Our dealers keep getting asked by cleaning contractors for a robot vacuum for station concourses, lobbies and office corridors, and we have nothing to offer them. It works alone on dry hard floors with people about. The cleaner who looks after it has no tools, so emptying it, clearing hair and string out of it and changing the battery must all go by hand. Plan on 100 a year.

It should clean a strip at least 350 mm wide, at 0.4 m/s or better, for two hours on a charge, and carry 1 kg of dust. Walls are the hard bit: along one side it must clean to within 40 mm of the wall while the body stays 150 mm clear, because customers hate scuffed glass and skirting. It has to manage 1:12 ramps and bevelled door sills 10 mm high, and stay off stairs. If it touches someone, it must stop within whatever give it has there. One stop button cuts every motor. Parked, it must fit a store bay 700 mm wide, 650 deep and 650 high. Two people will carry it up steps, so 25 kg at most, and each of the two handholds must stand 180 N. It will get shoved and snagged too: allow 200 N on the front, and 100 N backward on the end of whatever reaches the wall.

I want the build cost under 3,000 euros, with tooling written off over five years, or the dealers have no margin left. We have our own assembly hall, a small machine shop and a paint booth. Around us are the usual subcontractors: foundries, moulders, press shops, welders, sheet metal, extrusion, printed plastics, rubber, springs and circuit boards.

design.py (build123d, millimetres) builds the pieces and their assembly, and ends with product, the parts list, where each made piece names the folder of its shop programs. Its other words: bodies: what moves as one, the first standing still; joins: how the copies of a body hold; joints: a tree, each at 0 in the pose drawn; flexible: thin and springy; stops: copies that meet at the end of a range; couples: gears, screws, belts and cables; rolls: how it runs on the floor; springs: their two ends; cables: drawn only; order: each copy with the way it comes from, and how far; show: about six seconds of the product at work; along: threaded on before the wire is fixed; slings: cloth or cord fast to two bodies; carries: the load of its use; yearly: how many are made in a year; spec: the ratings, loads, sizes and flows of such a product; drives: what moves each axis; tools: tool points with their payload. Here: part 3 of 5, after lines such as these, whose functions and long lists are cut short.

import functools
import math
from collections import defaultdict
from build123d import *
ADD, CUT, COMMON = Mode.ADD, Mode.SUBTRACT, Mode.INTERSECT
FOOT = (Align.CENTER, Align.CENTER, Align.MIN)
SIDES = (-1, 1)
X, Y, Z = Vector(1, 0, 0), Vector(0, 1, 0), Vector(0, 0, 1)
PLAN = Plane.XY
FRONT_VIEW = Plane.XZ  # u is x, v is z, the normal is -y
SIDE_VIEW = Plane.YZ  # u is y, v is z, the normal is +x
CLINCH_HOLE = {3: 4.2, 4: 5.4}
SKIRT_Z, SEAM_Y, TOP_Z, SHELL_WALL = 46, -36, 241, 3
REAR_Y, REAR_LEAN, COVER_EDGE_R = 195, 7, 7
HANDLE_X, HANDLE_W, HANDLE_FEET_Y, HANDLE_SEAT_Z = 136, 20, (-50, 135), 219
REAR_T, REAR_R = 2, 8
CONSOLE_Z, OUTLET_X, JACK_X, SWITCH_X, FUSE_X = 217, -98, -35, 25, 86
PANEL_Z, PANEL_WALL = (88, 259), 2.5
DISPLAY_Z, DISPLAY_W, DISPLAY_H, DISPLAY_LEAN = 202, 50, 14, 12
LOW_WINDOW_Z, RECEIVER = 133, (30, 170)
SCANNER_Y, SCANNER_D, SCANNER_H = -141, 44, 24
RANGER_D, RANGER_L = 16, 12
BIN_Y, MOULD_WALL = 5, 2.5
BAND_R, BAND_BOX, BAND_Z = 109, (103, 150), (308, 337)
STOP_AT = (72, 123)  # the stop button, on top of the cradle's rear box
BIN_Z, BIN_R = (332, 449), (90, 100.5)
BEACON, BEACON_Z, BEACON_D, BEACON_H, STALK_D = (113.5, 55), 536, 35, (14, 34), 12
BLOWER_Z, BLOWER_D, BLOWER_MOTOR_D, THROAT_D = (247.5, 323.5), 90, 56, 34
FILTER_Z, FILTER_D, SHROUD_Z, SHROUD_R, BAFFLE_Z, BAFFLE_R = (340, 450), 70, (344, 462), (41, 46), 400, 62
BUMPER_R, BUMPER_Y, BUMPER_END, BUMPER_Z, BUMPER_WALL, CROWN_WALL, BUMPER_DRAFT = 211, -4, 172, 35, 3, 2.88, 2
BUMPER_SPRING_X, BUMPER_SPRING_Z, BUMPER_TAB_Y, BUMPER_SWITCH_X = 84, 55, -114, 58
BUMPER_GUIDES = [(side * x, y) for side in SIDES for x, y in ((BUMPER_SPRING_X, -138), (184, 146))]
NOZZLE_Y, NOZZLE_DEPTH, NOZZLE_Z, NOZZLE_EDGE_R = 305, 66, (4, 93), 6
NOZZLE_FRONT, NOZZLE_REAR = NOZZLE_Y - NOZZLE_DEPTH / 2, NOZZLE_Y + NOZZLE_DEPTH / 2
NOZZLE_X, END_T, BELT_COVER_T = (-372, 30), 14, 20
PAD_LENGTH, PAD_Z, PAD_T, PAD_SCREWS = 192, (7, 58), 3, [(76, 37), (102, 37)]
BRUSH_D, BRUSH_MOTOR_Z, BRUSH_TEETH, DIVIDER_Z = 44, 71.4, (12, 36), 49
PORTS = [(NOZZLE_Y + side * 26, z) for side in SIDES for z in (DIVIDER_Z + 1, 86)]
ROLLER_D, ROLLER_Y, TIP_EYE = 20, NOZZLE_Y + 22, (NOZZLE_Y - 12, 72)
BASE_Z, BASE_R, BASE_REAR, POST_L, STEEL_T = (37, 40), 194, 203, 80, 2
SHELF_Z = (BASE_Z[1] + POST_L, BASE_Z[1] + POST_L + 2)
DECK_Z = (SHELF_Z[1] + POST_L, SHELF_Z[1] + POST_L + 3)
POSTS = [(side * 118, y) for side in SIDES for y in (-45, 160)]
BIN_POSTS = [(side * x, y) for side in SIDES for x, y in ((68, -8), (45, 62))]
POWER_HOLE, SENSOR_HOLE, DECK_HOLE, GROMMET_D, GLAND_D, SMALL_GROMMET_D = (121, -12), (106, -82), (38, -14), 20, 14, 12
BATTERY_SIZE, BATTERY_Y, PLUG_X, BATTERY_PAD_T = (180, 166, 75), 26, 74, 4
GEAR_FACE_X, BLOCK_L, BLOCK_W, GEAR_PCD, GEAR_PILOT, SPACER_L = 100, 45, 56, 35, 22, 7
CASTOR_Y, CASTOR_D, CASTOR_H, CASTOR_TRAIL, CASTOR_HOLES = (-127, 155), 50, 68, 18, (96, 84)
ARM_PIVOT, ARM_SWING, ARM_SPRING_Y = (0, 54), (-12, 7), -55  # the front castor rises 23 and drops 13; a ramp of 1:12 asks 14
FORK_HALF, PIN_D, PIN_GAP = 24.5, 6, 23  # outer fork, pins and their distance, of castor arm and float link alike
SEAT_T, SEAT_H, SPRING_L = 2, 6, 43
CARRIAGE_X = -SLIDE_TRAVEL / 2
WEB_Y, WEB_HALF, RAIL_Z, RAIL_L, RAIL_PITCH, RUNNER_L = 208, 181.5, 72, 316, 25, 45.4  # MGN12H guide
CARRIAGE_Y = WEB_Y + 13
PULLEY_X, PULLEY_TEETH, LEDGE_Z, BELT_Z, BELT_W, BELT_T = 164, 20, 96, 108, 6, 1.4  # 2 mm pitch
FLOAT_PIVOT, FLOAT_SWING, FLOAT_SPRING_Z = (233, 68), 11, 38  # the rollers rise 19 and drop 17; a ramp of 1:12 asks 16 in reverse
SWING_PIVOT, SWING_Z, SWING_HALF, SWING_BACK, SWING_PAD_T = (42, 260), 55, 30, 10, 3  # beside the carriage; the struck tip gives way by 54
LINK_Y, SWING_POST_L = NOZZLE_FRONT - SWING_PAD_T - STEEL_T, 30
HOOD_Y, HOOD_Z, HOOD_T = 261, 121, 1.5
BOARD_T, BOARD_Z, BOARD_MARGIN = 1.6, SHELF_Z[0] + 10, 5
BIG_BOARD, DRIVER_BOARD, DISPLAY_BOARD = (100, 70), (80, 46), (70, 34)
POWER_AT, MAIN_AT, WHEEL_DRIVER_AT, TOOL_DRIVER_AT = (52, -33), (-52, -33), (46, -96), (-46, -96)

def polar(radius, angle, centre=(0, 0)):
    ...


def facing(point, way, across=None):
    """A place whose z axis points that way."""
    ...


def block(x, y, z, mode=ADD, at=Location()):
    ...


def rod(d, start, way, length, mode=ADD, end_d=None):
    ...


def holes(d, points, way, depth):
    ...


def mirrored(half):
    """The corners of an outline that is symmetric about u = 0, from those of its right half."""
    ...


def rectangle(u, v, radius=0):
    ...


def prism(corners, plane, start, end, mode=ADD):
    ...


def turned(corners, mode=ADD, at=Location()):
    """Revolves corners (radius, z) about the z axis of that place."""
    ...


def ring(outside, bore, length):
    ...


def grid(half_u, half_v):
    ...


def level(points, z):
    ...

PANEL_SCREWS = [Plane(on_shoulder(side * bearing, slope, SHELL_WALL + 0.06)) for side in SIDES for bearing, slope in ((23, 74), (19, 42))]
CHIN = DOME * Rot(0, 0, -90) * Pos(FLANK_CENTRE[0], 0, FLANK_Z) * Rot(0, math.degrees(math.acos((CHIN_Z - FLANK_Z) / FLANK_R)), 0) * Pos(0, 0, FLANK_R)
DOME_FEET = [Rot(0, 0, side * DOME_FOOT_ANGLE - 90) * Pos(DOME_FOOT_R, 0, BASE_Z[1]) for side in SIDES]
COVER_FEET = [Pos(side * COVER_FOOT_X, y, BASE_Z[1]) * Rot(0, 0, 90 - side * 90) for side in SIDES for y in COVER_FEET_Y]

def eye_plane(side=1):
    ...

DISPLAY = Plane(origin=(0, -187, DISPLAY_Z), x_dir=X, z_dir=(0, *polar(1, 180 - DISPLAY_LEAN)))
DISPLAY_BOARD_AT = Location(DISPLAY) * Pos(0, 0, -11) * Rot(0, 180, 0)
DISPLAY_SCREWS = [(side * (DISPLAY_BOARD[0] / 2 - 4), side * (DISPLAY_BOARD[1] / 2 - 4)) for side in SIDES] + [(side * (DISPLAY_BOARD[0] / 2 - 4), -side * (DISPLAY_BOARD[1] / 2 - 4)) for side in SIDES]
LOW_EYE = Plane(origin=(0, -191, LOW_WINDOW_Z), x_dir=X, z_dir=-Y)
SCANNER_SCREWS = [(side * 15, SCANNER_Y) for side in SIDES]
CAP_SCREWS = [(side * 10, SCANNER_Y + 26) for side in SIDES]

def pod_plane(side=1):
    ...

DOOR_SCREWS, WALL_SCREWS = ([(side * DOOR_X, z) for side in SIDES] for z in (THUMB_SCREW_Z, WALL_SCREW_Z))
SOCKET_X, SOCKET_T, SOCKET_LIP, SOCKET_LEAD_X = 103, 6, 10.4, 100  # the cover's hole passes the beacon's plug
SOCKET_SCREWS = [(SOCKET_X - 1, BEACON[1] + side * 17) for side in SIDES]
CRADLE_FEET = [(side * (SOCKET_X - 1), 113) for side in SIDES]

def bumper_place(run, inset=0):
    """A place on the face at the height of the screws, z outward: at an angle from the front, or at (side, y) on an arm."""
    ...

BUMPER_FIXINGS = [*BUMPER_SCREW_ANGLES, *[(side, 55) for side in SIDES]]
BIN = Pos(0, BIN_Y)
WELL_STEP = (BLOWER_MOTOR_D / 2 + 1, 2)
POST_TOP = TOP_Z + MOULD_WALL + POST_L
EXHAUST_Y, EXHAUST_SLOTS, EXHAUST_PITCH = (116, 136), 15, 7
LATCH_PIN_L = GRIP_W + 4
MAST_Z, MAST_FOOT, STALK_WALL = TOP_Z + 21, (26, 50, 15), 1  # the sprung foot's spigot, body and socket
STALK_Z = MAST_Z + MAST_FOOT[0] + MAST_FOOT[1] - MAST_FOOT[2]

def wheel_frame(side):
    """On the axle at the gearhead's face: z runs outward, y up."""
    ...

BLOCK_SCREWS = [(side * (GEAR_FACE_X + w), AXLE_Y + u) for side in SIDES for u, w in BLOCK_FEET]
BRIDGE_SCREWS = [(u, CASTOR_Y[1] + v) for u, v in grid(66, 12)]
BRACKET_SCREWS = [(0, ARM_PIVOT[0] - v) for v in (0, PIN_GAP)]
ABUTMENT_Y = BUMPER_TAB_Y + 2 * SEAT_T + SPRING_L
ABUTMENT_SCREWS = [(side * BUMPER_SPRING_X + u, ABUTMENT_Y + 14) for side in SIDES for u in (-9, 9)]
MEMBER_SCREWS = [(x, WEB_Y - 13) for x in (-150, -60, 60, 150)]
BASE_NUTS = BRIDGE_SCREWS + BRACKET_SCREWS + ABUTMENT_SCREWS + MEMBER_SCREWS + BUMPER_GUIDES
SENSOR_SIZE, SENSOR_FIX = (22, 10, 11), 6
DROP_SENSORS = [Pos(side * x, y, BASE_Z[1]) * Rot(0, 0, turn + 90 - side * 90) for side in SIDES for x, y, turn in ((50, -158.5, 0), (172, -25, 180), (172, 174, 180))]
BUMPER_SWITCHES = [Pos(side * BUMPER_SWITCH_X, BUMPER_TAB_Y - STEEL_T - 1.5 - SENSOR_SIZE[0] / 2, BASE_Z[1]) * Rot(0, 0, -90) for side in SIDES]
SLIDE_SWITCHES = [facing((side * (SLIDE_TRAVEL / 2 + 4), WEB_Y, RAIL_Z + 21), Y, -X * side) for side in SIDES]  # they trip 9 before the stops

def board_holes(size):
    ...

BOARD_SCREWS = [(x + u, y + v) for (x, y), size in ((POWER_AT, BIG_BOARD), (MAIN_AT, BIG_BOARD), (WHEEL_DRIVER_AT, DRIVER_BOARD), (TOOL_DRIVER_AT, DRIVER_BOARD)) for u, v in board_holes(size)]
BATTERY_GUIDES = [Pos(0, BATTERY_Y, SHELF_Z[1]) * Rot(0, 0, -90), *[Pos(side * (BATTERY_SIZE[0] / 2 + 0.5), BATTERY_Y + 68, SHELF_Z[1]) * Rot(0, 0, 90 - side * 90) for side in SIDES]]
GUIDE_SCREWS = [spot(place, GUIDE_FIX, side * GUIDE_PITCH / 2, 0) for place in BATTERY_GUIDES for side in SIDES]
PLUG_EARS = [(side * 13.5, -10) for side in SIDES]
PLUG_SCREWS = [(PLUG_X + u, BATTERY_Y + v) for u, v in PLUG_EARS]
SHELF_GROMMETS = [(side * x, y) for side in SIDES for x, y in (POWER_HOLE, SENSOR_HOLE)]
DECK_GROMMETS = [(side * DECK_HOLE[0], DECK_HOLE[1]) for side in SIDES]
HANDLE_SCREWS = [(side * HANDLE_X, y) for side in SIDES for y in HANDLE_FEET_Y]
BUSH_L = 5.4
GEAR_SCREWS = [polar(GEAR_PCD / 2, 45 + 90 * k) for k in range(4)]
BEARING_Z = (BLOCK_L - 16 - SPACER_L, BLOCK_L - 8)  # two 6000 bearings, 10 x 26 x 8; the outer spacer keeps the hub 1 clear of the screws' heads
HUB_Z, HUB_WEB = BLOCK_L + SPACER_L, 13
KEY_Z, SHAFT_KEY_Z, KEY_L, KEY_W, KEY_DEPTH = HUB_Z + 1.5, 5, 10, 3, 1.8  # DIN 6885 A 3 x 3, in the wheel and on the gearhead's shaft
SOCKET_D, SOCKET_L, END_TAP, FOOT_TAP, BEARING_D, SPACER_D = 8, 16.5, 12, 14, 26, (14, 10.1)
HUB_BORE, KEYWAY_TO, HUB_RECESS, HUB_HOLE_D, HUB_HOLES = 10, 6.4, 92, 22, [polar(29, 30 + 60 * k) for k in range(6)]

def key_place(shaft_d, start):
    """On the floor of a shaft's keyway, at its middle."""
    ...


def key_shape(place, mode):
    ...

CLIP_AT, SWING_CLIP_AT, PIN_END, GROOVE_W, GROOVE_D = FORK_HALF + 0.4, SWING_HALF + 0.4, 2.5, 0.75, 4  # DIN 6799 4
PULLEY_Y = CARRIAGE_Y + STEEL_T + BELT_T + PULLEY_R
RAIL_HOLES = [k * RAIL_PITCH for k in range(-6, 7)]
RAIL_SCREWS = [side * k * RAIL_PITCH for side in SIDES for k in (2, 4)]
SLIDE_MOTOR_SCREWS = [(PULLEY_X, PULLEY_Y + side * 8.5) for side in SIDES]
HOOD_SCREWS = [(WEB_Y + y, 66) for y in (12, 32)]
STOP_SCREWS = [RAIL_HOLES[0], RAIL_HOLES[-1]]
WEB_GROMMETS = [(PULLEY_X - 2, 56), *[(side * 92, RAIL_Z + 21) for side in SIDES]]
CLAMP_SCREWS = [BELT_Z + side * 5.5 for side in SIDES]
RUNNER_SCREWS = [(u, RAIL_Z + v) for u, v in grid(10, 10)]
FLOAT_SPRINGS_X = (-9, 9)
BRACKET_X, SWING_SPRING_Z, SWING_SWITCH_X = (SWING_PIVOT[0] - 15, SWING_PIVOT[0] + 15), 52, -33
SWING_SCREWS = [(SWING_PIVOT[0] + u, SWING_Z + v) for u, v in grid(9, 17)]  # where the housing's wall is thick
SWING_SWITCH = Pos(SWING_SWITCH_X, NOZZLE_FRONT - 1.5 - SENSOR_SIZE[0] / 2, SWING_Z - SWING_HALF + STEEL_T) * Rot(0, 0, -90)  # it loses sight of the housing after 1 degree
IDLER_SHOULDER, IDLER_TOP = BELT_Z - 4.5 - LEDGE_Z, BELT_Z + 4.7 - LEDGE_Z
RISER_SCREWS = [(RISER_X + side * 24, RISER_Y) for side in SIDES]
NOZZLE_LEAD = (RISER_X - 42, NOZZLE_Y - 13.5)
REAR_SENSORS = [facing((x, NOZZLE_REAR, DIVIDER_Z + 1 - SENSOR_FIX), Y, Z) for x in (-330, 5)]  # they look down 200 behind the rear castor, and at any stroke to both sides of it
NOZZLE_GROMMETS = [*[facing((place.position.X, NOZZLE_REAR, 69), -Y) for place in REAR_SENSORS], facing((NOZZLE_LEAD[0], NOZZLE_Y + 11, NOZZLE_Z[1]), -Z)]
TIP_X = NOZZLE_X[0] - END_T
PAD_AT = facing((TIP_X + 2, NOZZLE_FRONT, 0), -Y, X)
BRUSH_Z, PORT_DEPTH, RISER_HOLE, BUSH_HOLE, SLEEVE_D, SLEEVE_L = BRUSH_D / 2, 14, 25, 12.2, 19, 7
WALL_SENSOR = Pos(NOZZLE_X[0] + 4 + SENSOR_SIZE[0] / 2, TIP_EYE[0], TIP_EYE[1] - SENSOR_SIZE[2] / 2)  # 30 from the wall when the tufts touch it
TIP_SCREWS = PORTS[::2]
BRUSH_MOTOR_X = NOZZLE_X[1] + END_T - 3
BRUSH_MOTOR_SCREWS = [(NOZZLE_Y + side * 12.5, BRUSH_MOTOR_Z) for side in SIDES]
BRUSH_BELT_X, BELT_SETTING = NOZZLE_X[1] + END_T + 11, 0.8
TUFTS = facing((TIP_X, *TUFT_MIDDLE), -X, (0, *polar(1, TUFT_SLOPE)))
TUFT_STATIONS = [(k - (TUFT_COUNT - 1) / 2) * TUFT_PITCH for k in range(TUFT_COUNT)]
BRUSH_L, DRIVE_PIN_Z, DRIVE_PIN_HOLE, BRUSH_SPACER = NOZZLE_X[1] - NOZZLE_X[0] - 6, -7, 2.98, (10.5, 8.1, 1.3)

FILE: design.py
SLEEVE = [(8.3, 0), (SLEEVE_D / 2, 0), (SLEEVE_D / 2, SLEEVE_L - 0.4), (SLEEVE_D / 2 - 0.4, SLEEVE_L), (6.5, SLEEVE_L), (6.5, 5), (8, 5), (8, 0.3)]  # 688 bearing, 8 x 16 x 5


def make_bearing_sleeve():
    with BuildPart() as sleeve:
        turned(SLEEVE)
    return sleeve.part


def make_brush_spacer():
    return ring(*BRUSH_SPACER)


def make_brush_felt():  # keeps hair and dust from the bearing
    return ring(21, 10.2, 1.5)


def knurled_pin(length):
    """It goes in plain end first; the knurl, from z = 0, bites in the near cheek."""
    return [(1.2, 0), (1.5, 0.3), (1.5, length - 0.6), (1.2, length)]


ROLLER_PIN, LATCH_PIN = knurled_pin(END_T), knurled_pin(LATCH_PIN_L)


def make_roller_pin():
    with BuildPart() as pin:
        turned([(0, 0), *ROLLER_PIN, (0, END_T)])
    return pin.part


def make_latch_pin():
    with BuildPart() as pin:
        turned([(0, 0), *LATCH_PIN, (0, LATCH_PIN_L)])
    return pin.part


ROLLER_W = 7
ROLLER = [(1.6, 0), (ROLLER_D / 2 - 1, 0), (ROLLER_D / 2, 1), (ROLLER_D / 2, ROLLER_W - 1), (ROLLER_D / 2 - 1, ROLLER_W), (1.6, ROLLER_W)]


def make_roller():
    with BuildPart() as roller:
        turned(ROLLER)
    return roller.part



def make_board(size, screws=None):
    with BuildPart() as board:
        prism(rectangle((-size[0] / 2, size[0] / 2), (-size[1] / 2, size[1] / 2), 2), PLAN, 0, BOARD_T)
        holes(3.2, level(screws or board_holes(size), 0), Z, BOARD_T)
    return board.part


def make_power_board():
    return make_board(BIG_BOARD)


def make_main_board():
    return make_board(BIG_BOARD)


def make_driver_board():
    return make_board(DRIVER_BOARD)


def make_display_board():
    return make_board(DISPLAY_BOARD, DISPLAY_SCREWS)


# ---------------------------------------------------------------- bought parts, to their catalogue sizes

CAP_HEAD, BUTTON_HEAD, PAN_HEAD = {3: (5.5, 3), 4: (7, 4), 5: (8.5, 5)}, {3: (5.7, 1.65), 4: (7.6, 2.2), 5: (9.5, 2.75)}, {2.9: (5.5, 2.4), 3.5: (6.6, 2.9)}


def hexagon(across, z0, z1, mode=ADD):
    prism([polar(across / math.sqrt(3), 60 * k) for k in range(6)], PLAN, z0, z1, mode)


def make_screw(heads, d, length):
    """ISO 4762, ISO 7380 or a pan-head tapping screw, by its table of heads."""
    (across, high), tip = heads[d], (0.8 * d, 0.1 * d) if heads is PAN_HEAD else (0.12 * d, 0.38 * d)
    crown = [(across / 2, 0.9 * high), (0.45 * across, high)] if heads is CAP_HEAD else [(across / 2, 0.2 * high), (0.4 * across, 0.65 * high), (0.22 * across, high)]
    with BuildPart() as screw:
        turned([(0, -length), (tip[1], -length), (d / 2, tip[0] - length), (d / 2, 0), (across / 2, 0), *crown, (0, high)])
        hexagon(0.8 * d if heads is CAP_HEAD else 0.6 * d, 0.45 * high, high, CUT)
    return screw.part


def make_hex_screw(d, length):
    """ISO 4017."""
    with BuildPart() as screw:
        turned([(0, -length), (0.38 * d, -length), (d / 2, 0.12 * d - length), (d / 2, 0), (0, 0)])
        hexagon(1.75 * d, 0, 0.7 * d)
    return screw.part


def make_set_screw(d, length):
    with BuildPart() as screw:
        turned([(0, -length), (0.38 * d, -length), (d / 2, 0.12 * d - length), (d / 2, 0), (0, 0)])
        hexagon(d / 2, -0.4 * length, 0, CUT)
    return screw.part


def make_thumb_screw():
    with BuildPart() as screw:
        turned([(0, -8), (2, -8), (2, 0), (4, 0), (4, 6), (8, 6), (8, 9.5, 0.5), (0, 9.5)])
    return screw.part


def make_flat_thumb_screw():
    with BuildPart() as screw:
        turned([(0, -20), (1.5, -20), (1.5, 0), (6, 0), (6, 2.5, 0.5), (0, 2.5)])
    return screw.part


def make_dowel(d, length):
    with BuildPart() as dowel:
        turned([(0, 0), (0.4 * d, 0), (d / 2, 0.1 * d), (d / 2, length - 0.1 * d), (0.4 * d, length), (0, length)])
    return dowel.part


def make_nut(d, across, high):
    with BuildPart() as nut:
        hexagon(across, 0, high)
        holes(d, [(0, 0, 0)], Z, high)
    return nut.part


def make_lock_nut(d, across, high, overall):
    """ISO 7040, with its nylon insert."""
    with BuildPart() as nut:
        hexagon(across, 0, high)
        rod(0.94 * across, (0, 0, high), Z, overall - high, end_d=0.8 * across)
        holes(d, [(0, 0, 0)], Z, overall)
    return nut.part


def make_clinch_nut(d, across, high):
    shank = CLINCH_HOLE[d] / 2
    with BuildPart() as nut:
        turned([(d / 2, -0.9), (shank, -0.9), (shank, 0), (across / 2, 0), (across / 2, high), (d / 2, high)])
    return nut.part


def make_insert():
    with BuildPart() as insert:
        turned(rectangle((2, 2.5), (-8, 0)))
    return insert.part


def make_e_clip():
    with BuildPart() as clip:
        Cylinder(4.5, 0.7, align=FOOT)
        holes(GROOVE_D, [(0, 0, 0)], Z, 1)
        prism([(0, -1.7), (2, -1.7), (5, -2.6), (5, 2.6), (2, 1.7), (0, 1.7)], PLAN, 0, 1, CUT)
    return clip.part


def make_mast_foot():
    spigot_l, body_l, socket_l = MAST_FOOT
    top = spigot_l + body_l
    with BuildPart() as foot:
        turned([(4, 0), (STALK_D / 2, 0), (STALK_D / 2, spigot_l), (8.5, spigot_l), (8.5, top), (STALK_D / 2 + 0.1, top), (STALK_D / 2 + 0.1, top - socket_l), (4, top - socket_l)])
    return foot.part


def make_key():
    with BuildPart() as key:
        key_shape(Location(), ADD)
    return key.part


STUD_L, SHORT_POST_L = 12, TOP_Z - REAR_T - DECK_Z[1]


def make_post(length, stud):
    with BuildPart() as post:
        hexagon(8, 0, length)
        holes(5, [(0, 0, length)], -Z, STUD_L + 1)
        if stud:
            rod(5, (0, 0, 0), -Z, STUD_L)
        else:
            holes(5, [(0, 0, 0)], Z, STUD_L + 1)
    return post.part


def make_swing_post():
    with BuildPart() as post:
        hexagon(7, 0, SWING_POST_L)
        holes(4, [(0, 0, SWING_POST_L)], -Z, 9)
        rod(4, (0, 0, 0), -Z, 6)
    return post.part


GAP_PAD = (44, 20, 3)


def make_gap_pad():
    with BuildPart() as pad:
        Box(*GAP_PAD, align=FOOT)
    return pad.part


def make_grommet(d, t):
    r = d / 2
    with BuildPart() as grommet:
        turned([(r - 1.5, -1.5), (r + 2, -1.5, 0.6), (r + 2, 0), (r, 0), (r, t), (r + 2, t), (r + 2, t + 1.5, 0.6), (r - 1.5, t + 1.5)])
    return grommet.part


def make_membrane_grommet():
    """It seals the cradle's leads, which are laid in through a slit."""
    r, t = GLAND_D / 2, REAR_T + MOULD_WALL
    with BuildPart() as grommet:
        turned([(r - 1.5, -1.5), (r + 2, -1.5, 0.6), (r + 2, 0), (r, 0), (r, t), (r + 2, t), (r + 2, t + 1.5, 0.6), (0, t + 1.5), (0, t + 0.7), (r - 1.5, t + 0.7)])
    return grommet.part


def make_cable_bush():
    with BuildPart() as bush:
        turned([(3, -4.5), (6, -4.5), (7, -2), (6.1, -2), (6.1, 0), (8, 0), (8, 2), (5, 4), (4, 14), (3, 14)])
    return bush.part


def make_motor_case(steps, boss, shaft_d, screws, tap):
    """A round motor behind its face at z = 0: steps are (diameter, length) from the face back."""
    with BuildPart() as case:
        start = 0
        for step_d, length in steps:
            rod(step_d, (0, 0, -start), -Z, length)
            start += length
        rod(boss[0], (0, 0, 0), Z, boss[1])
        holes(shaft_d + 0.1, [(0, 0, boss[1])], -Z, boss[1] + 10)
        holes(tap[0], level(screws, 0), -Z, tap[1])
    return case.part


def make_motor_shaft(d, length):
    with BuildPart() as shaft:
        rod(d, (0, 0, -10), Z, length + 10)
        block((-d, d), (d / 2 - 0.5, d), (4, length), CUT)
    return shaft.part


def make_keyed_shaft():
    with BuildPart() as shaft:
        rod(SOCKET_D, (0, 0, -10), Z, 28)
        key_shape(key_place(SOCKET_D, SHAFT_KEY_Z), CUT)
    return shaft.part


def make_castor_stem():
    with BuildPart() as stem:
        turned([(0, -13), (4, -13), (4, -4.5), (15, -4.5), (15, 0), (4, 0), (4, 15), (0, 15)])
    return stem.part


def make_castor_fork():
    axle = CASTOR_D / 2 - CASTOR_H
    with BuildPart() as fork_:
        turned([(4.05, -13), (14, -13), (15, -4.55), (4.05, -4.55)])
        for side in SIDES:
            prism([(-9, -13), (9, -13), (CASTOR_TRAIL + 9, axle - 7, 6), (CASTOR_TRAIL - 7, axle - 7, 6)], SIDE_VIEW, side * 9.5, side * 11.5)
        block((-11.5, 11.5), (-9, 9), (-15, -13))
        rod(6, (-11.5, CASTOR_TRAIL, axle), X, 23)
    return fork_.part


def make_castor_wheel():
    with BuildPart() as wheel:
        turned([(3.05, -9.3), (7, -9.3), (7, -9), (CASTOR_D / 2, -9, 4), (CASTOR_D / 2, 9, 4), (7, 9), (7, 9.3), (3.05, 9.3)])
    return wheel.part


def make_rail():
    with BuildPart() as rail:
        prism(mirrored([(6, 0), (6, 4), (5, 5), (6, 6), (6, 8)]), SIDE_VIEW, -RAIL_L / 2, RAIL_L / 2)
        holes(3.5, [(x, 0, 0) for x in RAIL_HOLES], Z, 8)
        holes(6, [(x, 0, 3.5) for x in RAIL_HOLES], Z, 8)
    return rail.part


def make_runner():
    with BuildPart() as runner:
        block((-RUNNER_L / 2, RUNNER_L / 2), (-13.5, 13.5), (3, 13))
        prism(mirrored([(6.04, 0), (6.04, 4.02), (5.06, 5), (6.04, 5.98), (6.04, 8.3)]), SIDE_VIEW, -RUNNER_L, RUNNER_L, CUT)
        holes(3, level(grid(10, 10), 13), -Z, 3.5)
    return runner.part


def make_pulley(teeth, bore, hub_d=0):
    """A flanged pulley of 2 mm pitch with its belt about z = 0, and below it a hub with a set screw."""
    r = teeth / math.pi - 0.254
    with BuildPart() as pulley:
        turned([(bore / 2, -4.5), (r + 1.8, -4.5), (r + 1.8, -3.4), (r, -3.4), (r, 3.4), (r + 1.8, 3.4), (r + 1.8, 4.5), (bore / 2, 4.5)])
        if hub_d:
            turned(rectangle((bore / 2, hub_d / 2), (-9.5, -4)))
            holes(3, [(0, 0, -6.7)], Y, hub_d)
    return pulley.part


def make_belt(teeth, centres):
    """It runs along x from the first pulley to the second."""
    with BuildPart() as belt:
        for grow, mode in ((BELT_T, ADD), (0, CUT)):
            first, second = (count / math.pi - 0.254 + grow for count in teeth)
            wrap = math.degrees(math.acos((first - second) / centres))
            with BuildSketch() as loop:
                with BuildLine():
                    a = ThreePointArc(polar(first, wrap), (-first, 0), polar(first, -wrap))
                    b = ThreePointArc(polar(second, wrap, (centres, 0)), (centres + second, 0), polar(second, -wrap, (centres, 0)))
                    Line(a @ 0, b @ 0)
                    Line(a @ 1, b @ 1)
                make_face()
            extrude(loop.sketch, amount=BELT_W / 2, both=True, mode=mode)
    return belt.part


def make_brush_roll():
    length = BRUSH_L
    with BuildSketch() as section:
        Circle(10)
        with PolarLocations(0, 3):
            Polygon((9, -1.2), (math.sqrt(BRUSH_Z ** 2 - 4), -2), (math.sqrt(BRUSH_Z ** 2 - 4), 2), (9, 1.2), align=None)
    with BuildPart() as roll:
        add(Solid.extrude_linear_with_rotation(section.face(), (0, 0, 0), (0, 0, length), 360))
        holes(8, [(0, 0, 0)], Z, 21)
        holes(8, [(0, 0, length)], -Z, 21)
        block((-1.65, 1.65), (-12, 12), (length - 10, length), CUT)
    return roll.part


def make_blower():
    height = BLOWER_Z[1] - BLOWER_Z[0]
    with BuildPart() as blower:
        turned([(0, 0), (BLOWER_MOTOR_D / 2, 0), (BLOWER_MOTOR_D / 2, 42), (BLOWER_D / 2, 44, 2), (BLOWER_D / 2, height, 3), (THROAT_D / 2, height), (THROAT_D / 2, height - 1.5), (BLOWER_D / 2 - 1.5, height - 3), (BLOWER_D / 2 - 1.5, 47), (3.05, 47), (3.05, 30), (0, 30)])
        with PolarLocations(BLOWER_D / 2, 10):
            with Locations((0, 0, 54)):
                Box(8, 16, 10, mode=CUT)
    return blower.part


def make_impeller():
    with BuildPart() as impeller:
        turned([(0, 30), (3, 30), (3, 55), (38, 55), (38, 56.5), (6, 57), (4, 64), (0, 64)])
        with PolarLocations(25, 9):
            with Locations(Pos(0, 0, 56) * Rot(0, 0, 35)):
                Box(24, 1.2, 12, align=FOOT)
    return impeller.part


def make_filter():
    low, top = FILTER_Z[0] - BIN_Z[0], FILTER_Z[1] - BIN_Z[0]
    seat = THROAT_D / 2 + 1.7
    with BuildPart() as cartridge:
        prism([polar(FILTER_D / 2 - (10 if k % 2 else 0.5), 360 * k / 48) for k in range(48)], PLAN, low + 14, top - 4)
        turned([(0, low), (FILTER_D / 2, low), (FILTER_D / 2, low + 14), (0, low + 14)])
        rod(FILTER_D, (0, 0, top - 4), Z, 4)
        holes(2 * seat, [(0, 0, low)], Z, 14)
        holes(47, [(0, 0, low + 14)], Z, top - low - 18)
    return cartridge.part


def make_battery():
    width, depth, height = BATTERY_SIZE
    with BuildPart() as battery:
        prism(rectangle((-width / 2, width / 2), (0, depth), 5), PLAN, 0, height)
        block((PLUG_X - 7.5, PLUG_X + 7.5), (0, 8), (2.5, 13.5), CUT)  # its socket
        block((-35, 35), (depth - 14, depth), (46, 62), CUT)  # its grip
    return battery.part


def make_battery_plug():
    """The pack slides onto its nose, which starts at y = 0."""
    with BuildPart() as plug_:
        prism(rectangle((-17.5, 17.5), (-16, -4), 3), PLAN, 0, 3)
        block((-9, 9), (-17, -0.5), (0, 16))
        block((-7, 7), (-0.5, 8), (3, 13))
        holes(3.6, level(PLUG_EARS, 0), Z, 3)
    return plug_.part


def make_ranger():
    with BuildPart() as ranger:
        turned([(0, -RANGER_L - 6), (RANGER_D / 2 + 1.5, -RANGER_L - 6), (RANGER_D / 2 + 1.5, -RANGER_L), (RANGER_D / 2, -RANGER_L), (RANGER_D / 2, -0.1, 0.8), (0, -0.1)])
    return ranger.part

def make_sensor():
    length, width, height = SENSOR_SIZE
    with BuildPart() as sensor:
        prism(rectangle((-length / 2, length / 2), (-width / 2, width / 2), 1), PLAN, 0, height)
        holes(3.2, [(SENSOR_FIX, 0, 0)], Z, height)
        holes(5.8, [(SENSOR_FIX, 0, height - 2)], Z, 2)
    return sensor.part


def make_scanner():
    r = SCANNER_D / 2
    with BuildPart() as scanner:
        turned([(0, 0), (r, 0), (r, 7), (r - 1.5, 8), (r - 2.5, SCANNER_H, 2), (0, SCANNER_H)])
        holes(3, [(x, y - SCANNER_Y, 0) for x, y in SCANNER_SCREWS], Z, 5)
    return scanner.part


def make_display():
    with BuildPart() as display:
        block((-DISPLAY_W / 2, DISPLAY_W / 2), (-DISPLAY_H / 2, DISPLAY_H / 2), (-5, -1.3))
        block((-DISPLAY_W / 2 - 2, DISPLAY_W / 2 + 2), (-DISPLAY_H / 2 - 2, DISPLAY_H / 2 + 2), (-7.5, -5))
    return display.part


def make_round(corners):
    """A small round part by its corners (radius, z), without the two on the axis, which are added here."""
    with BuildPart() as part:
        turned([(0, corners[0][1]), *corners, (0, corners[-1][1])])
    return part.part


STOP_BUTTON = [(7.5, -34), (7.5, -12), (8, -12), (8, 0), (10, 0), (10, 3), (6, 3), (6, 9), (14.5, 9), (14.5, 17, 5)]
FUSE_HOLDER = [(5, -32), (6, -14), (6, 0), (7.5, 0), (7.5, 3), (6, 3), (6, 9, 1)]
OUTLET = [(5, -16), (5, -10), (6, -10), (6, 0), (8, 0), (8, 3), (6, 3), (6, 10)]
RECEIVER_EYE = [(4.5, -3), (4.5, 0), (3.5, 0), (3.5, 8.5, 2)]
LAMP = [(11, 0), (11, 3), (8, 3), (8, 22, 5)]
TUFT = [(3.5, 0), (3.5, 4.5), (4.5, 11, 1.5)]


def make_jack():
    with BuildPart() as jack:
        turned([(0, -13), (3.25, -13), (3.25, -8), (4, -8), (4, 0), (5, 0), (5, 2), (2.85, 2), (2.85, -9), (1, -9), (1, 1), (0, 1)])
    return jack.part


def make_nozzle_plug():
    with BuildPart() as plug_:
        turned([(6, 3.5), (7.5, 3.5), (7.5, 16), (6.5, 17), (6.5, 26), (4, 33), (0, 33), (0, 10.5), (6, 10.5)])
    return plug_.part


def make_rocker():
    with BuildPart() as rocker:
        block((-3.9, 3.9), (-2.4, 2.4), (-17.1, -11))
        block((-9.5, 9.5), (-6.35, 6.35), (-11, 0))
        block((-10.5, 10.5), (-7.5, 7.5), (0, 2))
        prism(mirrored([(9.4, -8), (10.1, -2.1)]), FRONT_VIEW, -3, 3)  # its barbs
        prism([(-8.3, 2), (8.3, 2), (8.3, 5.1), (-8.3, 3)], FRONT_VIEW, -5, 5)
    return rocker.part


# ---------------------------------------------------------------- where each copy stands, what it moves with, and the order of assembly

PLACES, BODIES, JOINS = defaultdict(list), defaultdict(list, frame=[]), []
UP, DOWN = Location(), Rot(180, 0, 0)


def put(piece, *places, body="frame", join=None):
    """Adds copies of a piece, and gives their names; join is (the copy that they are joined to, how)."""
    names = [f"{piece}-{len(PLACES[piece]) + k + 1}" for k in range(len(places))]
    PLACES[piece] += places
    BODIES[body] += names
    if join:
        JOINS.extend([name, *join] for name in names)
    return names


def place_of(name):
    piece, number = name.rsplit("-", 1)
    return PLACES[piece][int(number) - 1]


def step(names, way=Z, travel=60):
    return {"put": names, "from": [round(v, 4) for v in way], "travel": travel}


def along(names, sense=1, travel=40):
    """Steps that bring each copy in along its own z axis; those that come the same way go in together."""
    ways = defaultdict(list)
    for name in names:
        ways[tuple(round(v * sense, 4) for v in Plane(place_of(name)).z_dir)].append(name)
    return [step(copies, way, travel) for way, copies in ways.items()]


def group(name, steps, way=Z, travel=150):
    return [{"group": name, "steps": steps}, step(["@" + name], way, travel)]


def first(names):
    return {"put": names}


def at(points, z, turn=UP):
    return [Pos(x, y, z) * turn for x, y in points]


def pinned(piece, place, clip_at, body):
    """A pin with its two clips, which go on along its x axis."""
    pin = put(piece, place, body=body)
    clips = put("E clip", *[place * Pos(0, 0, z) for z in (clip_at, -clip_at - 0.7)], body=body)
    return [step(pin, Plane(place).z_dir, 70), step(clips, -Plane(place).x_dir, 20)]


def cross_pin(x, pivot, offset=0, way=X):
    return facing((x, pivot[0] + offset, pivot[1]), way, -Z)


def clinched(size, places, plate, body="frame"):
    """Clinch nuts, pressed in along their z axes."""
    return along(put(f"Clinch nut M{size}", *places, body=body, join=(plate, "press")), travel=8)


def seated(places, plate=None, screw="Button screw M4x10", body="frame"):
    """Spring seats, each under a screw; on a plate of 2 mm that goes into a clinch nut."""
    nuts = clinched(4, [place * Pos(0, 0, -STEEL_T) * DOWN for place in places], plate, body) if plate else []
    return nuts + along(put("Spring seat", *places, body=body), travel=12) + along(put(screw, *[place * Pos(0, 0, SEAT_H) for place in places], body=body), travel=16)


def wheel_drive(side, wheel):
    frame = wheel_frame(side)
    out, on = X * side, lambda z: frame * Pos(0, 0, z)
    housing, axle = put("Bearing block", frame), put("Axle", frame, body=wheel)
    bearings = [put("Bearing 6000 outer", on(z)) + put("Bearing 6000 inner", on(z), body=wheel) for z in BEARING_Z]
    hub = put("Wheel hub", on(HUB_Z) * Rot(0, 0, 90), body=wheel)
    steps = [
        first(housing), step(bearings[0], out), step(axle, -out, 80),
        step(put("Axle spacer", on(BEARING_Z[0] + 8), body=wheel), out), step(bearings[1], out), step(put("Axle spacer", on(BLOCK_L), body=wheel), out),
        step(put("Bearing retainer", on(BLOCK_L)), out),
        step(put("Hub felt", on(BLOCK_L + 2), join=(f"Bearing retainer-{len(PLACES['Bearing retainer'])}", "glue")), out),
        *group(wheel + " motor", [first(put("Wheel gearmotor", frame) + put("Wheel gearmotor shaft", frame, body=wheel)), step(put("Key", frame * key_place(SOCKET_D, SHAFT_KEY_Z), body=wheel), Z, 12)], -out, 60),
        *along(put("Cap screw M4x55", *[frame * Pos(u, v, BLOCK_L + 2) for u, v in GEAR_SCREWS]), travel=70),
        step(put("Key", frame * key_place(HUB_BORE, KEY_Z), body=wheel), Z, 12),
        *group(wheel + " rim", [first(hub), step(put("Tyre", on(HUB_Z), body=wheel, join=(hub[0], "glue")), out)], out, 40),
        step(put("Hub washer", on(HUB_Z + HUB_WEB), body=wheel), out),
        *along(put("Hex screw M4x12", on(HUB_Z + HUB_WEB + 1.2), body=wheel)),  # an offset ring spanner reaches it from below
    ]
    return group(wheel + " drive", steps)


def castor(which, y, body):
    place = Pos(0, y, CASTOR_H)
    unit = put("Castor stem", place, body=body) + put("Castor fork", place, body=which + " fork") + put("Castor wheel", facing((0, y + CASTOR_TRAIL, CASTOR_D / 2), X), body=which + " castor")
    return [step(unit, -Z), step(put("Lock nut M8", place * Pos(0, 0, STEEL_T), body=body))]


def chassis_steps():
    base, on_bracket = put("Base plate", UP), BASE_Z[1] + STEEL_T
    steps = [first(base), *along(put("Clinch nut M4", *at(BASE_NUTS, BASE_Z[0], DOWN), join=(base[0], "press")))]
    steps += wheel_drive(-1, "right wheel") + wheel_drive(1, "left wheel")
    steps += along(put("Cap screw M5x12", *at(BLOCK_SCREWS, BASE_Z[0], DOWN)))
    steps += [{"group": "rear castor unit", "steps": [first(put("Castor bridge", Pos(0, CASTOR_Y[1]))), *castor("rear", CASTOR_Y[1], "frame")]}, {"put": ["@rear castor unit"], "path": [[0, -8, 0], [0, 0, 150]]}]
    steps += [step(put("Castor bracket", UP)), *along(put("Button screw M4x8", *at(BRIDGE_SCREWS + BRACKET_SCREWS, on_bracket)), travel=70)]
    steps += group("front castor unit", [first(put("Castor arm", UP, body="castor arm")), *castor("front", CASTOR_Y[0], "castor arm"), *seated([Pos(0, ARM_SPRING_Y, CASTOR_H + STEEL_T)], "Castor arm-1", body="castor arm")])
    steps += pinned("Pivot pin", cross_pin(0, ARM_PIVOT), CLIP_AT, "frame") + pinned("Pivot pin", cross_pin(0, ARM_PIVOT, -PIN_GAP), CLIP_AT, "castor arm")
    sensors = put("Drop sensor", *DROP_SENSORS) + put("Bumper switch", *BUMPER_SWITCHES)
    return steps + [step(sensors), *along(put("Button screw M3x12", *[place_of(name) * Pos(SENSOR_FIX, 0, SENSOR_SIZE[2] - 2) for name in sensors]))]


def bumper_steps():
    springs_x = [side * BUMPER_SPRING_X for side in SIDES]
    steps = [step(put("Thrust washer", *at(BUMPER_GUIDES, BASE_Z[1])))]
    steps += group("carrier", [first(put("Bumper carrier", UP, body="bumper")), *clinched(3, [bumper_place(run, BUMPER_WALL + 0.1 + STEEL_T) * DOWN for run in BUMPER_FIXINGS], "Bumper carrier-1", "bumper"), *seated([facing((x, BUMPER_TAB_Y, BUMPER_SPRING_Z), Y) for x in springs_x], "Bumper carrier-1", body="bumper")])
    steps += [step(put("Guide bush", *at(BUMPER_GUIDES, BASE_Z[1] + BUSH_L, DOWN))), *along(put("Button screw M4x12", *at(BUMPER_GUIDES, BASE_Z[1] + BUSH_L)))]
    for k, x in enumerate(springs_x):
        steps += [step(put("Bumper spring", facing((x, BUMPER_TAB_Y + SEAT_T, BUMPER_SPRING_Z), Y)), Y, 10)]
        abutment = put("Abutment", Pos(x, ABUTMENT_Y, BASE_Z[1]) * Rot(0, 0, 90))
        steps += [{"group": f"abutment {k + 1}", "steps": [first(abutment), *seated([facing((x, ABUTMENT_Y, BUMPER_SPRING_Z), -Y)], abutment[0])]}, {"put": [f"@abutment {k + 1}"], "path": [[0, 8, 0], [0, 0, 60]]}]
    return steps + along(put("Button screw M4x8", *at(ABUTMENT_SCREWS, BASE_Z[1] + STEEL_T)))


HOOD_FIXINGS = [facing((side * WEB_HALF, y, z), X * side) for side in SIDES for y, z in HOOD_SCREWS]


def slide_steps():
    on_web = lambda x, z=RAIL_Z, out=0, across=X: facing((x, WEB_Y + out, z), Y, across)
    motor, drive, idler = Pos(PULLEY_X, PULLEY_Y, LEDGE_Z - STEEL_T), Pos(PULLEY_X, PULLEY_Y, BELT_Z), Pos(-PULLEY_X, PULLEY_Y)
    switches = put("Slide switch", *SLIDE_SWITCHES)
    tapped = [*map(on_web, RAIL_SCREWS + STOP_SCREWS), *[place * Pos(SENSOR_FIX, 0, 0) for place in SLIDE_SWITCHES], *HOOD_FIXINGS]
    steps = [
        first(put("Cross member", UP)),
        *clinched(3, [place * Pos(0, 0, -STEEL_T) * DOWN for place in tapped], "Cross member-1"),
        step(put("Small grommet", *[on_web(x, z, -STEEL_T) for x, z in WEB_GROMMETS]), -Y),
        step(put("Guide rail", on_web(0)) + put("Guide runner", on_web(CARRIAGE_X), body="carriage"), Y),
        {**step(put("Cap screw M3x8", *[on_web(x, out=3.5) for x in RAIL_SCREWS]), Y, 40), "aside": {"Guide runner-1": [-CARRIAGE_X, 0, 0]}},
        step(put("Rail stop", *[on_web(side * RAIL_HOLES[-1], out=8, across=X * side) for side in SIDES]) + switches, Y),
        step(put("Stop bush", *[on_web(x, out=12.5) * DOWN for x in STOP_SCREWS]), Y),
        *along(put("Button screw M3x16", *[on_web(x, out=12.5) for x in STOP_SCREWS]) + put("Button screw M3x14", *[place * Pos(SENSOR_FIX, 0, SENSOR_SIZE[2] - 2) for place in SLIDE_SWITCHES])),
        step(put("Slide gearmotor", motor) + put("Slide gearmotor shaft", motor, body="drive pulley"), -Z),
        *along(put("Button screw M3x6", *at(SLIDE_MOTOR_SCREWS, LEDGE_Z))),
        step(put("Drive pulley", drive, body="drive pulley")),
        *along(put("Set screw M3x4", drive * Pos(0, 1.5 + 4, -6.7) * Rot(-90, 0, 0), body="drive pulley")),
        step(put("Idler pin", idler * Pos(0, 0, LEDGE_Z))), step(put("Nut M4", idler * Pos(0, 0, LEDGE_Z - STEEL_T) * DOWN), -Z, 15),
        step(put("Idler pulley", idler * Pos(0, 0, BELT_Z), body="idler")), step(put("E clip", idler * Pos(0, 0, LEDGE_Z + IDLER_TOP)), -X, 15),
        *group("carriage plate", [first(put("Carriage", Pos(CARRIAGE_X, 0), body="carriage")), *clinched(3, [on_web(CARRIAGE_X, z, 13) * DOWN for z in CLAMP_SCREWS], "Carriage-1", "carriage"), *seated([on_web(CARRIAGE_X + x, FLOAT_SPRING_Z, 13 + STEEL_T) for x in FLOAT_SPRINGS_X], "Carriage-1", body="carriage")], Y, 60),
        *along(put("Button screw M3x5", *[on_web(CARRIAGE_X + x, z, 13 + STEEL_T) for x, z in RUNNER_SCREWS], body="carriage")),
        {"put": put("Slide belt", idler * Pos(0, 0, BELT_Z)), "in_place": "wound"},  # both belts are endless, laid over their pulleys and then tensioned
        step(put("Belt clamp", on_web(CARRIAGE_X, BELT_Z, 13 + STEEL_T + BELT_T), body="carriage"), Z, 30),
        *along(put("Button screw M3x8", *[on_web(CARRIAGE_X, z, 13 + 2 * STEEL_T + BELT_T) for z in CLAMP_SCREWS], body="carriage")),
    ]
    return group("slide", steps) + along(put("Button screw M4x8", *at(MEMBER_SCREWS, BASE_Z[1] + STEEL_T)), travel=70)


def deck_steps():
    steps = [step(put("Post", *at(POSTS, BASE_Z[1]))), step(put("Lock nut M5", *at(POSTS, BASE_Z[0], DOWN)), -Z, 20)]
    steps += [step(put("Castor spring", Pos(0, ARM_SPRING_Y, CASTOR_H + STEEL_T + SEAT_T)))]
    shelf = put("Shelf", UP)
    steps += group("shelf", [
        first(shelf),
        step(put("Standoff", *at(BOARD_SCREWS, SHELF_Z[0]), join=(shelf[0], "press")), -Z),
        *along(put("Clinch nut M4", *[Pos(p.X, p.Y, SHELF_Z[0]) * DOWN for p in GUIDE_SCREWS], join=(shelf[0], "press"))),
        *clinched(4, [facing((x, REAR_Y - 2 * REAR_T, z), -Y) for x, z in WALL_SCREWS], shelf[0]), *clinched(3, at(PLUG_SCREWS, SHELF_Z[0], DOWN), shelf[0]),
        *seated([Pos(0, ARM_SPRING_Y, SHELF_Z[0]) * DOWN], shelf[0]),
        step(put("Shelf grommet", *at(SHELF_GROMMETS, SHELF_Z[0])) + put("Battery guide", *BATTERY_GUIDES) + put("Battery plug", Pos(PLUG_X, BATTERY_Y, SHELF_Z[1]))),
        *along(put("Button screw M3x8", *at(PLUG_SCREWS, SHELF_Z[1] + 3))),
        *along(put("Button screw M4x6", *[Pos(p.X, p.Y, p.Z + STEEL_T) for p in GUIDE_SCREWS])),
        step(put("Power board", *at([POWER_AT], BOARD_Z)) + put("Main board", *at([MAIN_AT], BOARD_Z)) + put("Driver board", *at([WHEEL_DRIVER_AT, TOOL_DRIVER_AT], BOARD_Z))),
        *along(put("Button screw M3x6", *at(BOARD_SCREWS, BOARD_Z + BOARD_T))),
    ])
    steps += [step(put("Post", *at(POSTS, SHELF_Z[1])))]
    deck = put("Deck", UP)
    steps += group("deck", [
        first(deck), *along(put("Clinch nut M4", *at(HANDLE_SCREWS, DECK_Z[0], DOWN), join=(deck[0], "press"))),
        step(put("Deck grommet", *at(DECK_GROMMETS, DECK_Z[0])) + put("Short post", *at(BIN_POSTS, DECK_Z[1]))),
        *along(put("Button screw M5x10", *at(BIN_POSTS, DECK_Z[0], DOWN)) + put("Battery pad", *at([(side * 60, 110) for side in SIDES], DECK_Z[0], DOWN), join=(deck[0], "glue"))),
    ])
    return steps + along(put("Button screw M5x10", *at(POSTS, DECK_Z[1])))


def footed(piece, places, shell):
    """Blocks with their inserts, bonded to a shell's inner wall."""
    steps = []
    for place in places:
        foot = put(piece, place, join=(shell, "glue"))
        steps += [step(foot, -Plane(place).x_dir, 30), *along(put("Insert M4", place * DOWN, join=(foot[0], "press")), travel=15)]
    return steps


def under_base(feet):
    return [Pos(0, 0, BASE_Z[0] - BASE_Z[1]) * place * DOWN for place in feet]


def console(x, depth=0):
    return facing((x, REAR_Y - depth, CONSOLE_Z), Y, X)


def shell_steps():
    panel, shell = put("Front panel", UP), put("Front shell", UP)
    under_top = PANEL_Z[1] - PANEL_WALL
    steps = [first(shell), *footed("Dome foot", DOME_FEET, shell[0])]
    for side, piece in zip(SIDES, ("Right scoop", "Left scoop")):
        scoop, eye = put(piece, UP, join=(shell[0], "glue")), Location(eye_plane(side))
        steps += [step(scoop, Y), *along(put("Ranger", eye, join=(scoop[0], "glue")), -1), *along(put("Oval", eye, join=(scoop[0], "glue")))]
    steps += [{"group": "panel", "steps": [
        first(panel), *along(put("Ranger", Location(LOW_EYE), join=(panel[0], "glue")) + put("Display", Location(DISPLAY), join=(panel[0], "glue")) + put("Remote receiver", facing((RECEIVER[0], -188, RECEIVER[1]), -Y), join=(panel[0], "glue")), -1),
        *along(put("Display board", DISPLAY_BOARD_AT)), *along(put("Tapping screw 2.9x9.5", *[DISPLAY_BOARD_AT * Pos(u, v, BOARD_T) for u, v in DISPLAY_SCREWS])),
        step(put("Scanner", Pos(0, SCANNER_Y, PANEL_Z[1]))), step(put("Scanner cap", UP)),
        *along(put("Button screw M3x6", *at(SCANNER_SCREWS, under_top, DOWN)) + put("Tapping screw 2.9x9.5", *at(CAP_SCREWS, under_top, DOWN)), travel=15),
    ]}, {"put": ["@panel"], "path": [[0, 1.2, 25], [0, -120, 0]]}]
    steps += along(put("Tapping screw 3.5x13", *[Location(place) * DOWN for place in PANEL_SCREWS]) + put("Tapping screw 2.9x9.5", CHIN * Pos(0, 0, 0.15)), travel=20)
    steps = group("front", steps, Z, 220) + along(put("Button screw M4x10", *under_base(DOME_FEET)), travel=20)

    cover = put("Rear cover", UP)
    steps += group("rear", [
        first(cover),
        *along(put("Clinch nut M4", *[facing((x, REAR_Y - REAR_T, z), -Y) for x, z in DOOR_SCREWS], *at(SOCKET_SCREWS + CRADLE_FEET, TOP_Z - REAR_T, DOWN), join=(cover[0], "press")), travel=15),
        step(put("Nozzle outlet", console(OUTLET_X)) + put("Fuse holder", console(FUSE_X)) + put("Charging socket", console(JACK_X)) + put("Main switch", console(SWITCH_X), join=(cover[0], "snap")), Y),
        *along(put("Nut M12", *[console(x, REAR_T) * DOWN for x in (OUTLET_X, FUSE_X)]) + put("Thin nut M8", console(JACK_X, REAR_T) * DOWN), travel=30),
    ], Y, 260)
    return steps + along(put("Button screw M4x6", *[facing((x, REAR_Y, z), Y) for x, z in WALL_SCREWS]))


def closing_steps():
    """Until here both sides stand open between shelf and deck, and every lead is plugged through them; the covers come off again with the cradle in place."""
    steps = []
    for side, name, feet in zip(SIDES, ("Right", "Left"), (COVER_FEET[:2], COVER_FEET[2:])):
        side_cover = put(name + " cover", UP)
        pod = put(name + " pod", UP, join=(side_cover[0], "glue"))
        steps += [{"group": name + " side", "steps": [first(side_cover), *footed("Cover foot", feet, side_cover[0]), step(pod, X * side), *along(put("Ranger", Location(pod_plane(side)), join=(pod[0], "glue")), -1)]}]
        steps += [{"put": [f"@{name} side"], "path": [[0, 0, 17.5], [side * 120, 0, 0]]}, {"put": put(name + " handle", UP), "path": [[0, 0, 48], [side * 110, 0, 0]]}]
    steps += along(put("Button screw M4x10", *under_base(COVER_FEET)), travel=20) + along(put("Cap screw M4x20", *at(HANDLE_SCREWS, HANDLE_SEAT_Z)), travel=70)
    return steps + [{"put": put("Bumper", UP, body="bumper"), "path": [[0, 0, 6], [0, -400, 0]]}, *along(put("Button screw M3x8", *[bumper_place(run, -0.32) for run in BUMPER_FIXINGS], body="bumper"))]


BIN_SENSORS = [Pos(side * 30, BIN_Y - 58, BIN_Z[0] - MOULD_WALL) * DOWN for side in SIDES]  # under the canister's seat


def cradle_steps():
    socket = put("Stalk socket", UP)
    foot = put("Mast foot", Pos(*BEACON, MAST_Z), join=(socket[0], "glue"))
    stalk = put("Stalk", Pos(*BEACON, STALK_Z), join=(foot[0], "glue"))
    base = put("Beacon base", Pos(*BEACON, BEACON_Z), join=(stalk[0], "glue"))
    # On the bench the lead goes in from below, bare end first, to the lamp's push-in terminals.
    steps = group("beacon", [first(socket), step(foot), step(stalk), step(base), step(put("Beacon lamp", Pos(*BEACON, BEACON_Z + BEACON_H[0] + 4), join=(base[0], "glue"))), step(put("Beacon lens", Pos(*BEACON, BEACON_Z + BEACON_H[0]), join=(base[0], "glue")))])
    steps += [step(put("Cradle foot", *at(CRADLE_FEET, TOP_Z))), *along(put("Button screw M4x10", *at(SOCKET_SCREWS + CRADLE_FEET, TOP_Z + SOCKET_T)))]
    steps += [step(put("Cradle cup", UP), Z, 100), step(put("Post", *at(BIN_POSTS, TOP_Z + MOULD_WALL)), Z, 100)]
    steps += [step(put("Blower grommet", Pos(*DECK_HOLE, TOP_Z - REAR_T)), Z, 100)]
    steps += [step(put("Blower ring", BIN * Pos(0, 0, TOP_Z + MOULD_WALL)), Z, 100), step(put("Blower", BIN * Pos(0, 0, BLOWER_Z[0])) + put("Impeller", BIN * Pos(0, 0, BLOWER_Z[0]), body="impeller"), Z, 100)]
    steps += [step(put("Blower ring", BIN * Pos(0, 0, BLOWER_Z[1]), join=("Blower-1", "glue")))]
    collar = put("Cradle collar", UP)
    sensors = put("Canister sensor", BIN_SENSORS[0], join=(collar[0], "glue")) + put("Pressure sensor", BIN_SENSORS[1], join=(collar[0], "glue"))
    button = [step(put("Stop button", Pos(*STOP_AT, BAND_Z[1]))), step(put("Nut M16", Pos(*STOP_AT, BAND_Z[1] - MOULD_WALL) * DOWN), -Z)]
    steps += group("collar", [first(collar), *button, step(sensors, -Z), step(put("Exhaust foam", Pos(0, sum(EXHAUST_Y) / 2, BAND_Z[1] - MOULD_WALL - 10), join=(collar[0], "glue")), -Z), step(put("Throat seal", BIN * Pos(0, 0, BIN_Z[0] - WELL_STEP[1]), join=(collar[0], "glue")))])
    return steps + along(put("Button screw M5x10", *at(BIN_POSTS, POST_TOP + MOULD_WALL)))


def nozzle_steps():
    on, link = functools.partial(put, body="nozzle"), functools.partial(put, body="float link")
    shaft = lambda x, way=X, z=BRUSH_Z: facing((x, NOZZLE_Y, z), way, Z)
    housing, tip, end = on("Nozzle housing", UP), on("Nozzle tip", UP), on("Nozzle drive end", UP)

    def bearing(block_, face, way):
        sleeve = on("Bearing sleeve", shaft(face, X * way), join=(block_[0], "glue"))
        return sleeve, [step(sleeve, X * -way), step(on("Bearing 688 outer", shaft(face, X * way), join=(sleeve[0], "glue")) + put("Bearing 688 inner", shaft(face, X * way), body="brush"), X * -way)]

    def end_parts(block_, inner, way, roller):
        outer = sorted((inner, inner + way * END_T))[0]
        sleeve, steps = bearing(block_, inner, way)
        return [
            first(block_), *steps, step(on("Brush felt", shaft(inner, X * -way), join=(sleeve[0], "glue")), X * -way),
            step(put("Roller", facing((outer + (END_T - ROLLER_W) / 2, ROLLER_Y, ROLLER_D / 2), X), body=roller), Y),
            step(on("Roller pin", facing((inner + way * END_T, ROLLER_Y, ROLLER_D / 2), X * -way), join=(block_[0], "press")), X * way),
        ]

    tip_steps = end_parts(tip, NOZZLE_X[0], -1, "right roller")
    strip, roll = on("Tuft strip", TUFTS, join=(tip[0], "glue")), put("Brush roll", shaft(NOZZLE_X[0] + 2), body="brush")
    motor, drive = shaft(BRUSH_MOTOR_X, z=BRUSH_MOTOR_Z), shaft(NOZZLE_X[1] - 2)
    rotor, axle = put("Brush motor shaft", motor, body="brush motor"), put("Drive axle", drive, body="brush")
    duct = on("Suction duct", UP, join=(housing[0], "glue"))
    # Two soft pads lead the motor's 12 W into the housing, which the suction air cools: it runs about 15 K over the room.
    pads = on("Gap pad", *[Pos(NOZZLE_X[1] - 1 - GAP_PAD[0] / 2, NOZZLE_Y, z) for z in (DIVIDER_Z + 2, NOZZLE_Z[1] - 2 - GAP_PAD[2])], join=(housing[0], "glue"))
    steps = [first(housing), step(pads, X), *group("duct", [first(duct), step(on("Wall sensor", WALL_SENSOR, join=(duct[0], "glue")))], -X, 360)]
    steps += [step(on("Front lip", facing((0, NOZZLE_FRONT + 6, 0), -Y, X), join=(housing[0], "glue")), -Z, 30)]
    steps += group("drive end", [
        *end_parts(end, NOZZLE_X[1], 1, "left roller"), *bearing(end, NOZZLE_X[1] + END_T, -1)[1],
        *group("drive axle", [first(axle), step(put("Dowel 3x16", drive * Pos(0, 8, DRIVE_PIN_Z) * Rot(90, 0, 0), body="brush", join=(axle[0], "press")), Y, 20)], -X, 60),
        step(put("Brush spacer", shaft(NOZZLE_X[1] + END_T + 0.1), body="brush"), X), step(put("Brush pulley", shaft(BRUSH_BELT_X), body="brush"), X),
        *along(put("Set screw M3x4", shaft(BRUSH_BELT_X) * Pos(0, 4 + 4, -6.7) * Rot(-90, 0, 0), body="brush")),
        step(on("Brush motor", motor) + rotor, -X),
        *along(on("Button screw M3x6", *[facing((NOZZLE_X[1] + END_T, y, z), X) for y, z in BRUSH_MOTOR_SCREWS])),
        step(put("Motor pulley", shaft(BRUSH_BELT_X, z=BRUSH_MOTOR_Z), body="brush motor"), X),
        *along(put("Set screw M3x4", shaft(BRUSH_BELT_X, z=BRUSH_MOTOR_Z) * Pos(0, 1.09 + 4, -6.7) * Rot(-90, 0, 0), body="brush motor")),
    ], X, 80)
    steps += [{"put": on("Brush belt", shaft(BRUSH_BELT_X)), "in_place": "wound"}, step(on("Belt cover", UP), X), *along(on("Cap screw M3x30", *[facing((NOZZLE_X[1] + END_T + 7, y, z), X) for y, z in PORTS]), travel=50)]
    steps += group("brush roll", [first(roll), step(put("Tip axle", shaft(NOZZLE_X[0] + 2, -X), body="brush", join=(roll[0], "press")), -X)], -X, 420)
    steps += group("tip", [*tip_steps, step(strip, -X), step(on("Tuft", *[TUFTS * Pos(u, 0, 1.5) for u in TUFT_STATIONS], join=(strip[0], "glue")), -X)], -X, 40)
    steps += along(on("Flat thumb screw", *[facing((TIP_X, y, z), -X) for y, z in TIP_SCREWS]))
    riser = on("Riser", UP, join=(duct[0], "glue"))  # its spigot is bedded in sealant
    steps += [step(riser + on("Cable bush", Pos(*NOZZLE_LEAD, NOZZLE_Z[1]))), *along(on("Tapping screw 2.9x9.5", *at(RISER_SCREWS, NOZZLE_Z[1] + 3)))]
    steps += along(on("Small grommet", *NOZZLE_GROMMETS), -1) + along(on("Rear drop sensor", *REAR_SENSORS)) + along(on("Button screw M3x14", *[place * Pos(SENSOR_FIX, 0, SENSOR_SIZE[2] - 2) for place in REAR_SENSORS]))
    steps += [step(on("Nozzle lip", facing((0, NOZZLE_REAR + 2, 0), -Y, X), join=(housing[0], "glue")), Y), step(on("Nozzle pad", PAD_AT, join=(housing[0], "glue")) + on("Swing bracket", Pos(CARRIAGE_X, 0)), -Y)]
    ahead = lambda x, y, z: facing((CARRIAGE_X + x, y, z), -Y, X)
    steps += along(on("Button screw M3x8", *[PAD_AT * Pos(u, v, PAD_T) for u, v in PAD_SCREWS]) + on("Button screw M4x8", *[ahead(x, NOZZLE_FRONT - STEEL_T, z) for x, z in SWING_SCREWS]))

    plate, switch = link("Float link", Pos(CARRIAGE_X, 0)), Pos(CARRIAGE_X, 0) * SWING_SWITCH
    steps += group("link", [
        first(plate), *seated([ahead(x, LINK_Y, FLOAT_SPRING_Z) for x in FLOAT_SPRINGS_X], plate[0], body="float link"), step(link("Swing pad", ahead(0, NOZZLE_FRONT, 0), join=(plate[0], "glue")), Y),
        *clinched(3, [switch * Pos(SENSOR_FIX, 0, -STEEL_T) * DOWN], plate[0], "float link"), step(link("Swing switch", switch), -X), *along(link("Button screw M3x14", switch * Pos(SENSOR_FIX, 0, SENSOR_SIZE[2] - 2))),
    ], -Y, 60)
    steps += pinned("Swing pin", Pos(CARRIAGE_X + SWING_PIVOT[0], SWING_PIVOT[1], SWING_Z) * Rot(0, 0, 90), SWING_CLIP_AT, "float link")
    head = ahead(0, NOZZLE_FRONT - SWING_POST_L - SEAT_H, SWING_SPRING_Z)
    steps += along(on("Swing post", ahead(0, NOZZLE_FRONT, SWING_SPRING_Z)), travel=50) + along(link("Swing spring", ahead(0, LINK_Y, SWING_SPRING_Z)), travel=50)
    steps += along(on("Spring seat", head * DOWN), -1) + along(on("Button screw M4x12", head))
    springs = put("Float spring", *[facing((CARRIAGE_X + x, CARRIAGE_Y + STEEL_T + SEAT_T, FLOAT_SPRING_Z), Y) for x in FLOAT_SPRINGS_X], body="carriage")
    steps = [step(springs, Y), *group("nozzle", steps, Y), *pinned("Pivot pin", cross_pin(CARRIAGE_X, FLOAT_PIVOT), CLIP_AT, "carriage"), *pinned("Pivot pin", cross_pin(CARRIAGE_X, FLOAT_PIVOT, PIN_GAP, -X), CLIP_AT, "carriage")]
    steps += [{"put": put("Slide cover", UP), "path": [[0, 10.7, 0], [0, 0, 70], [0, 150, 0]]}, *along(put("Button screw M3x6", *[place * Pos(0, 0, HOOD_T) for place in HOOD_FIXINGS]))]
    return steps + along(put("Nozzle plug", console(OUTLET_X)))
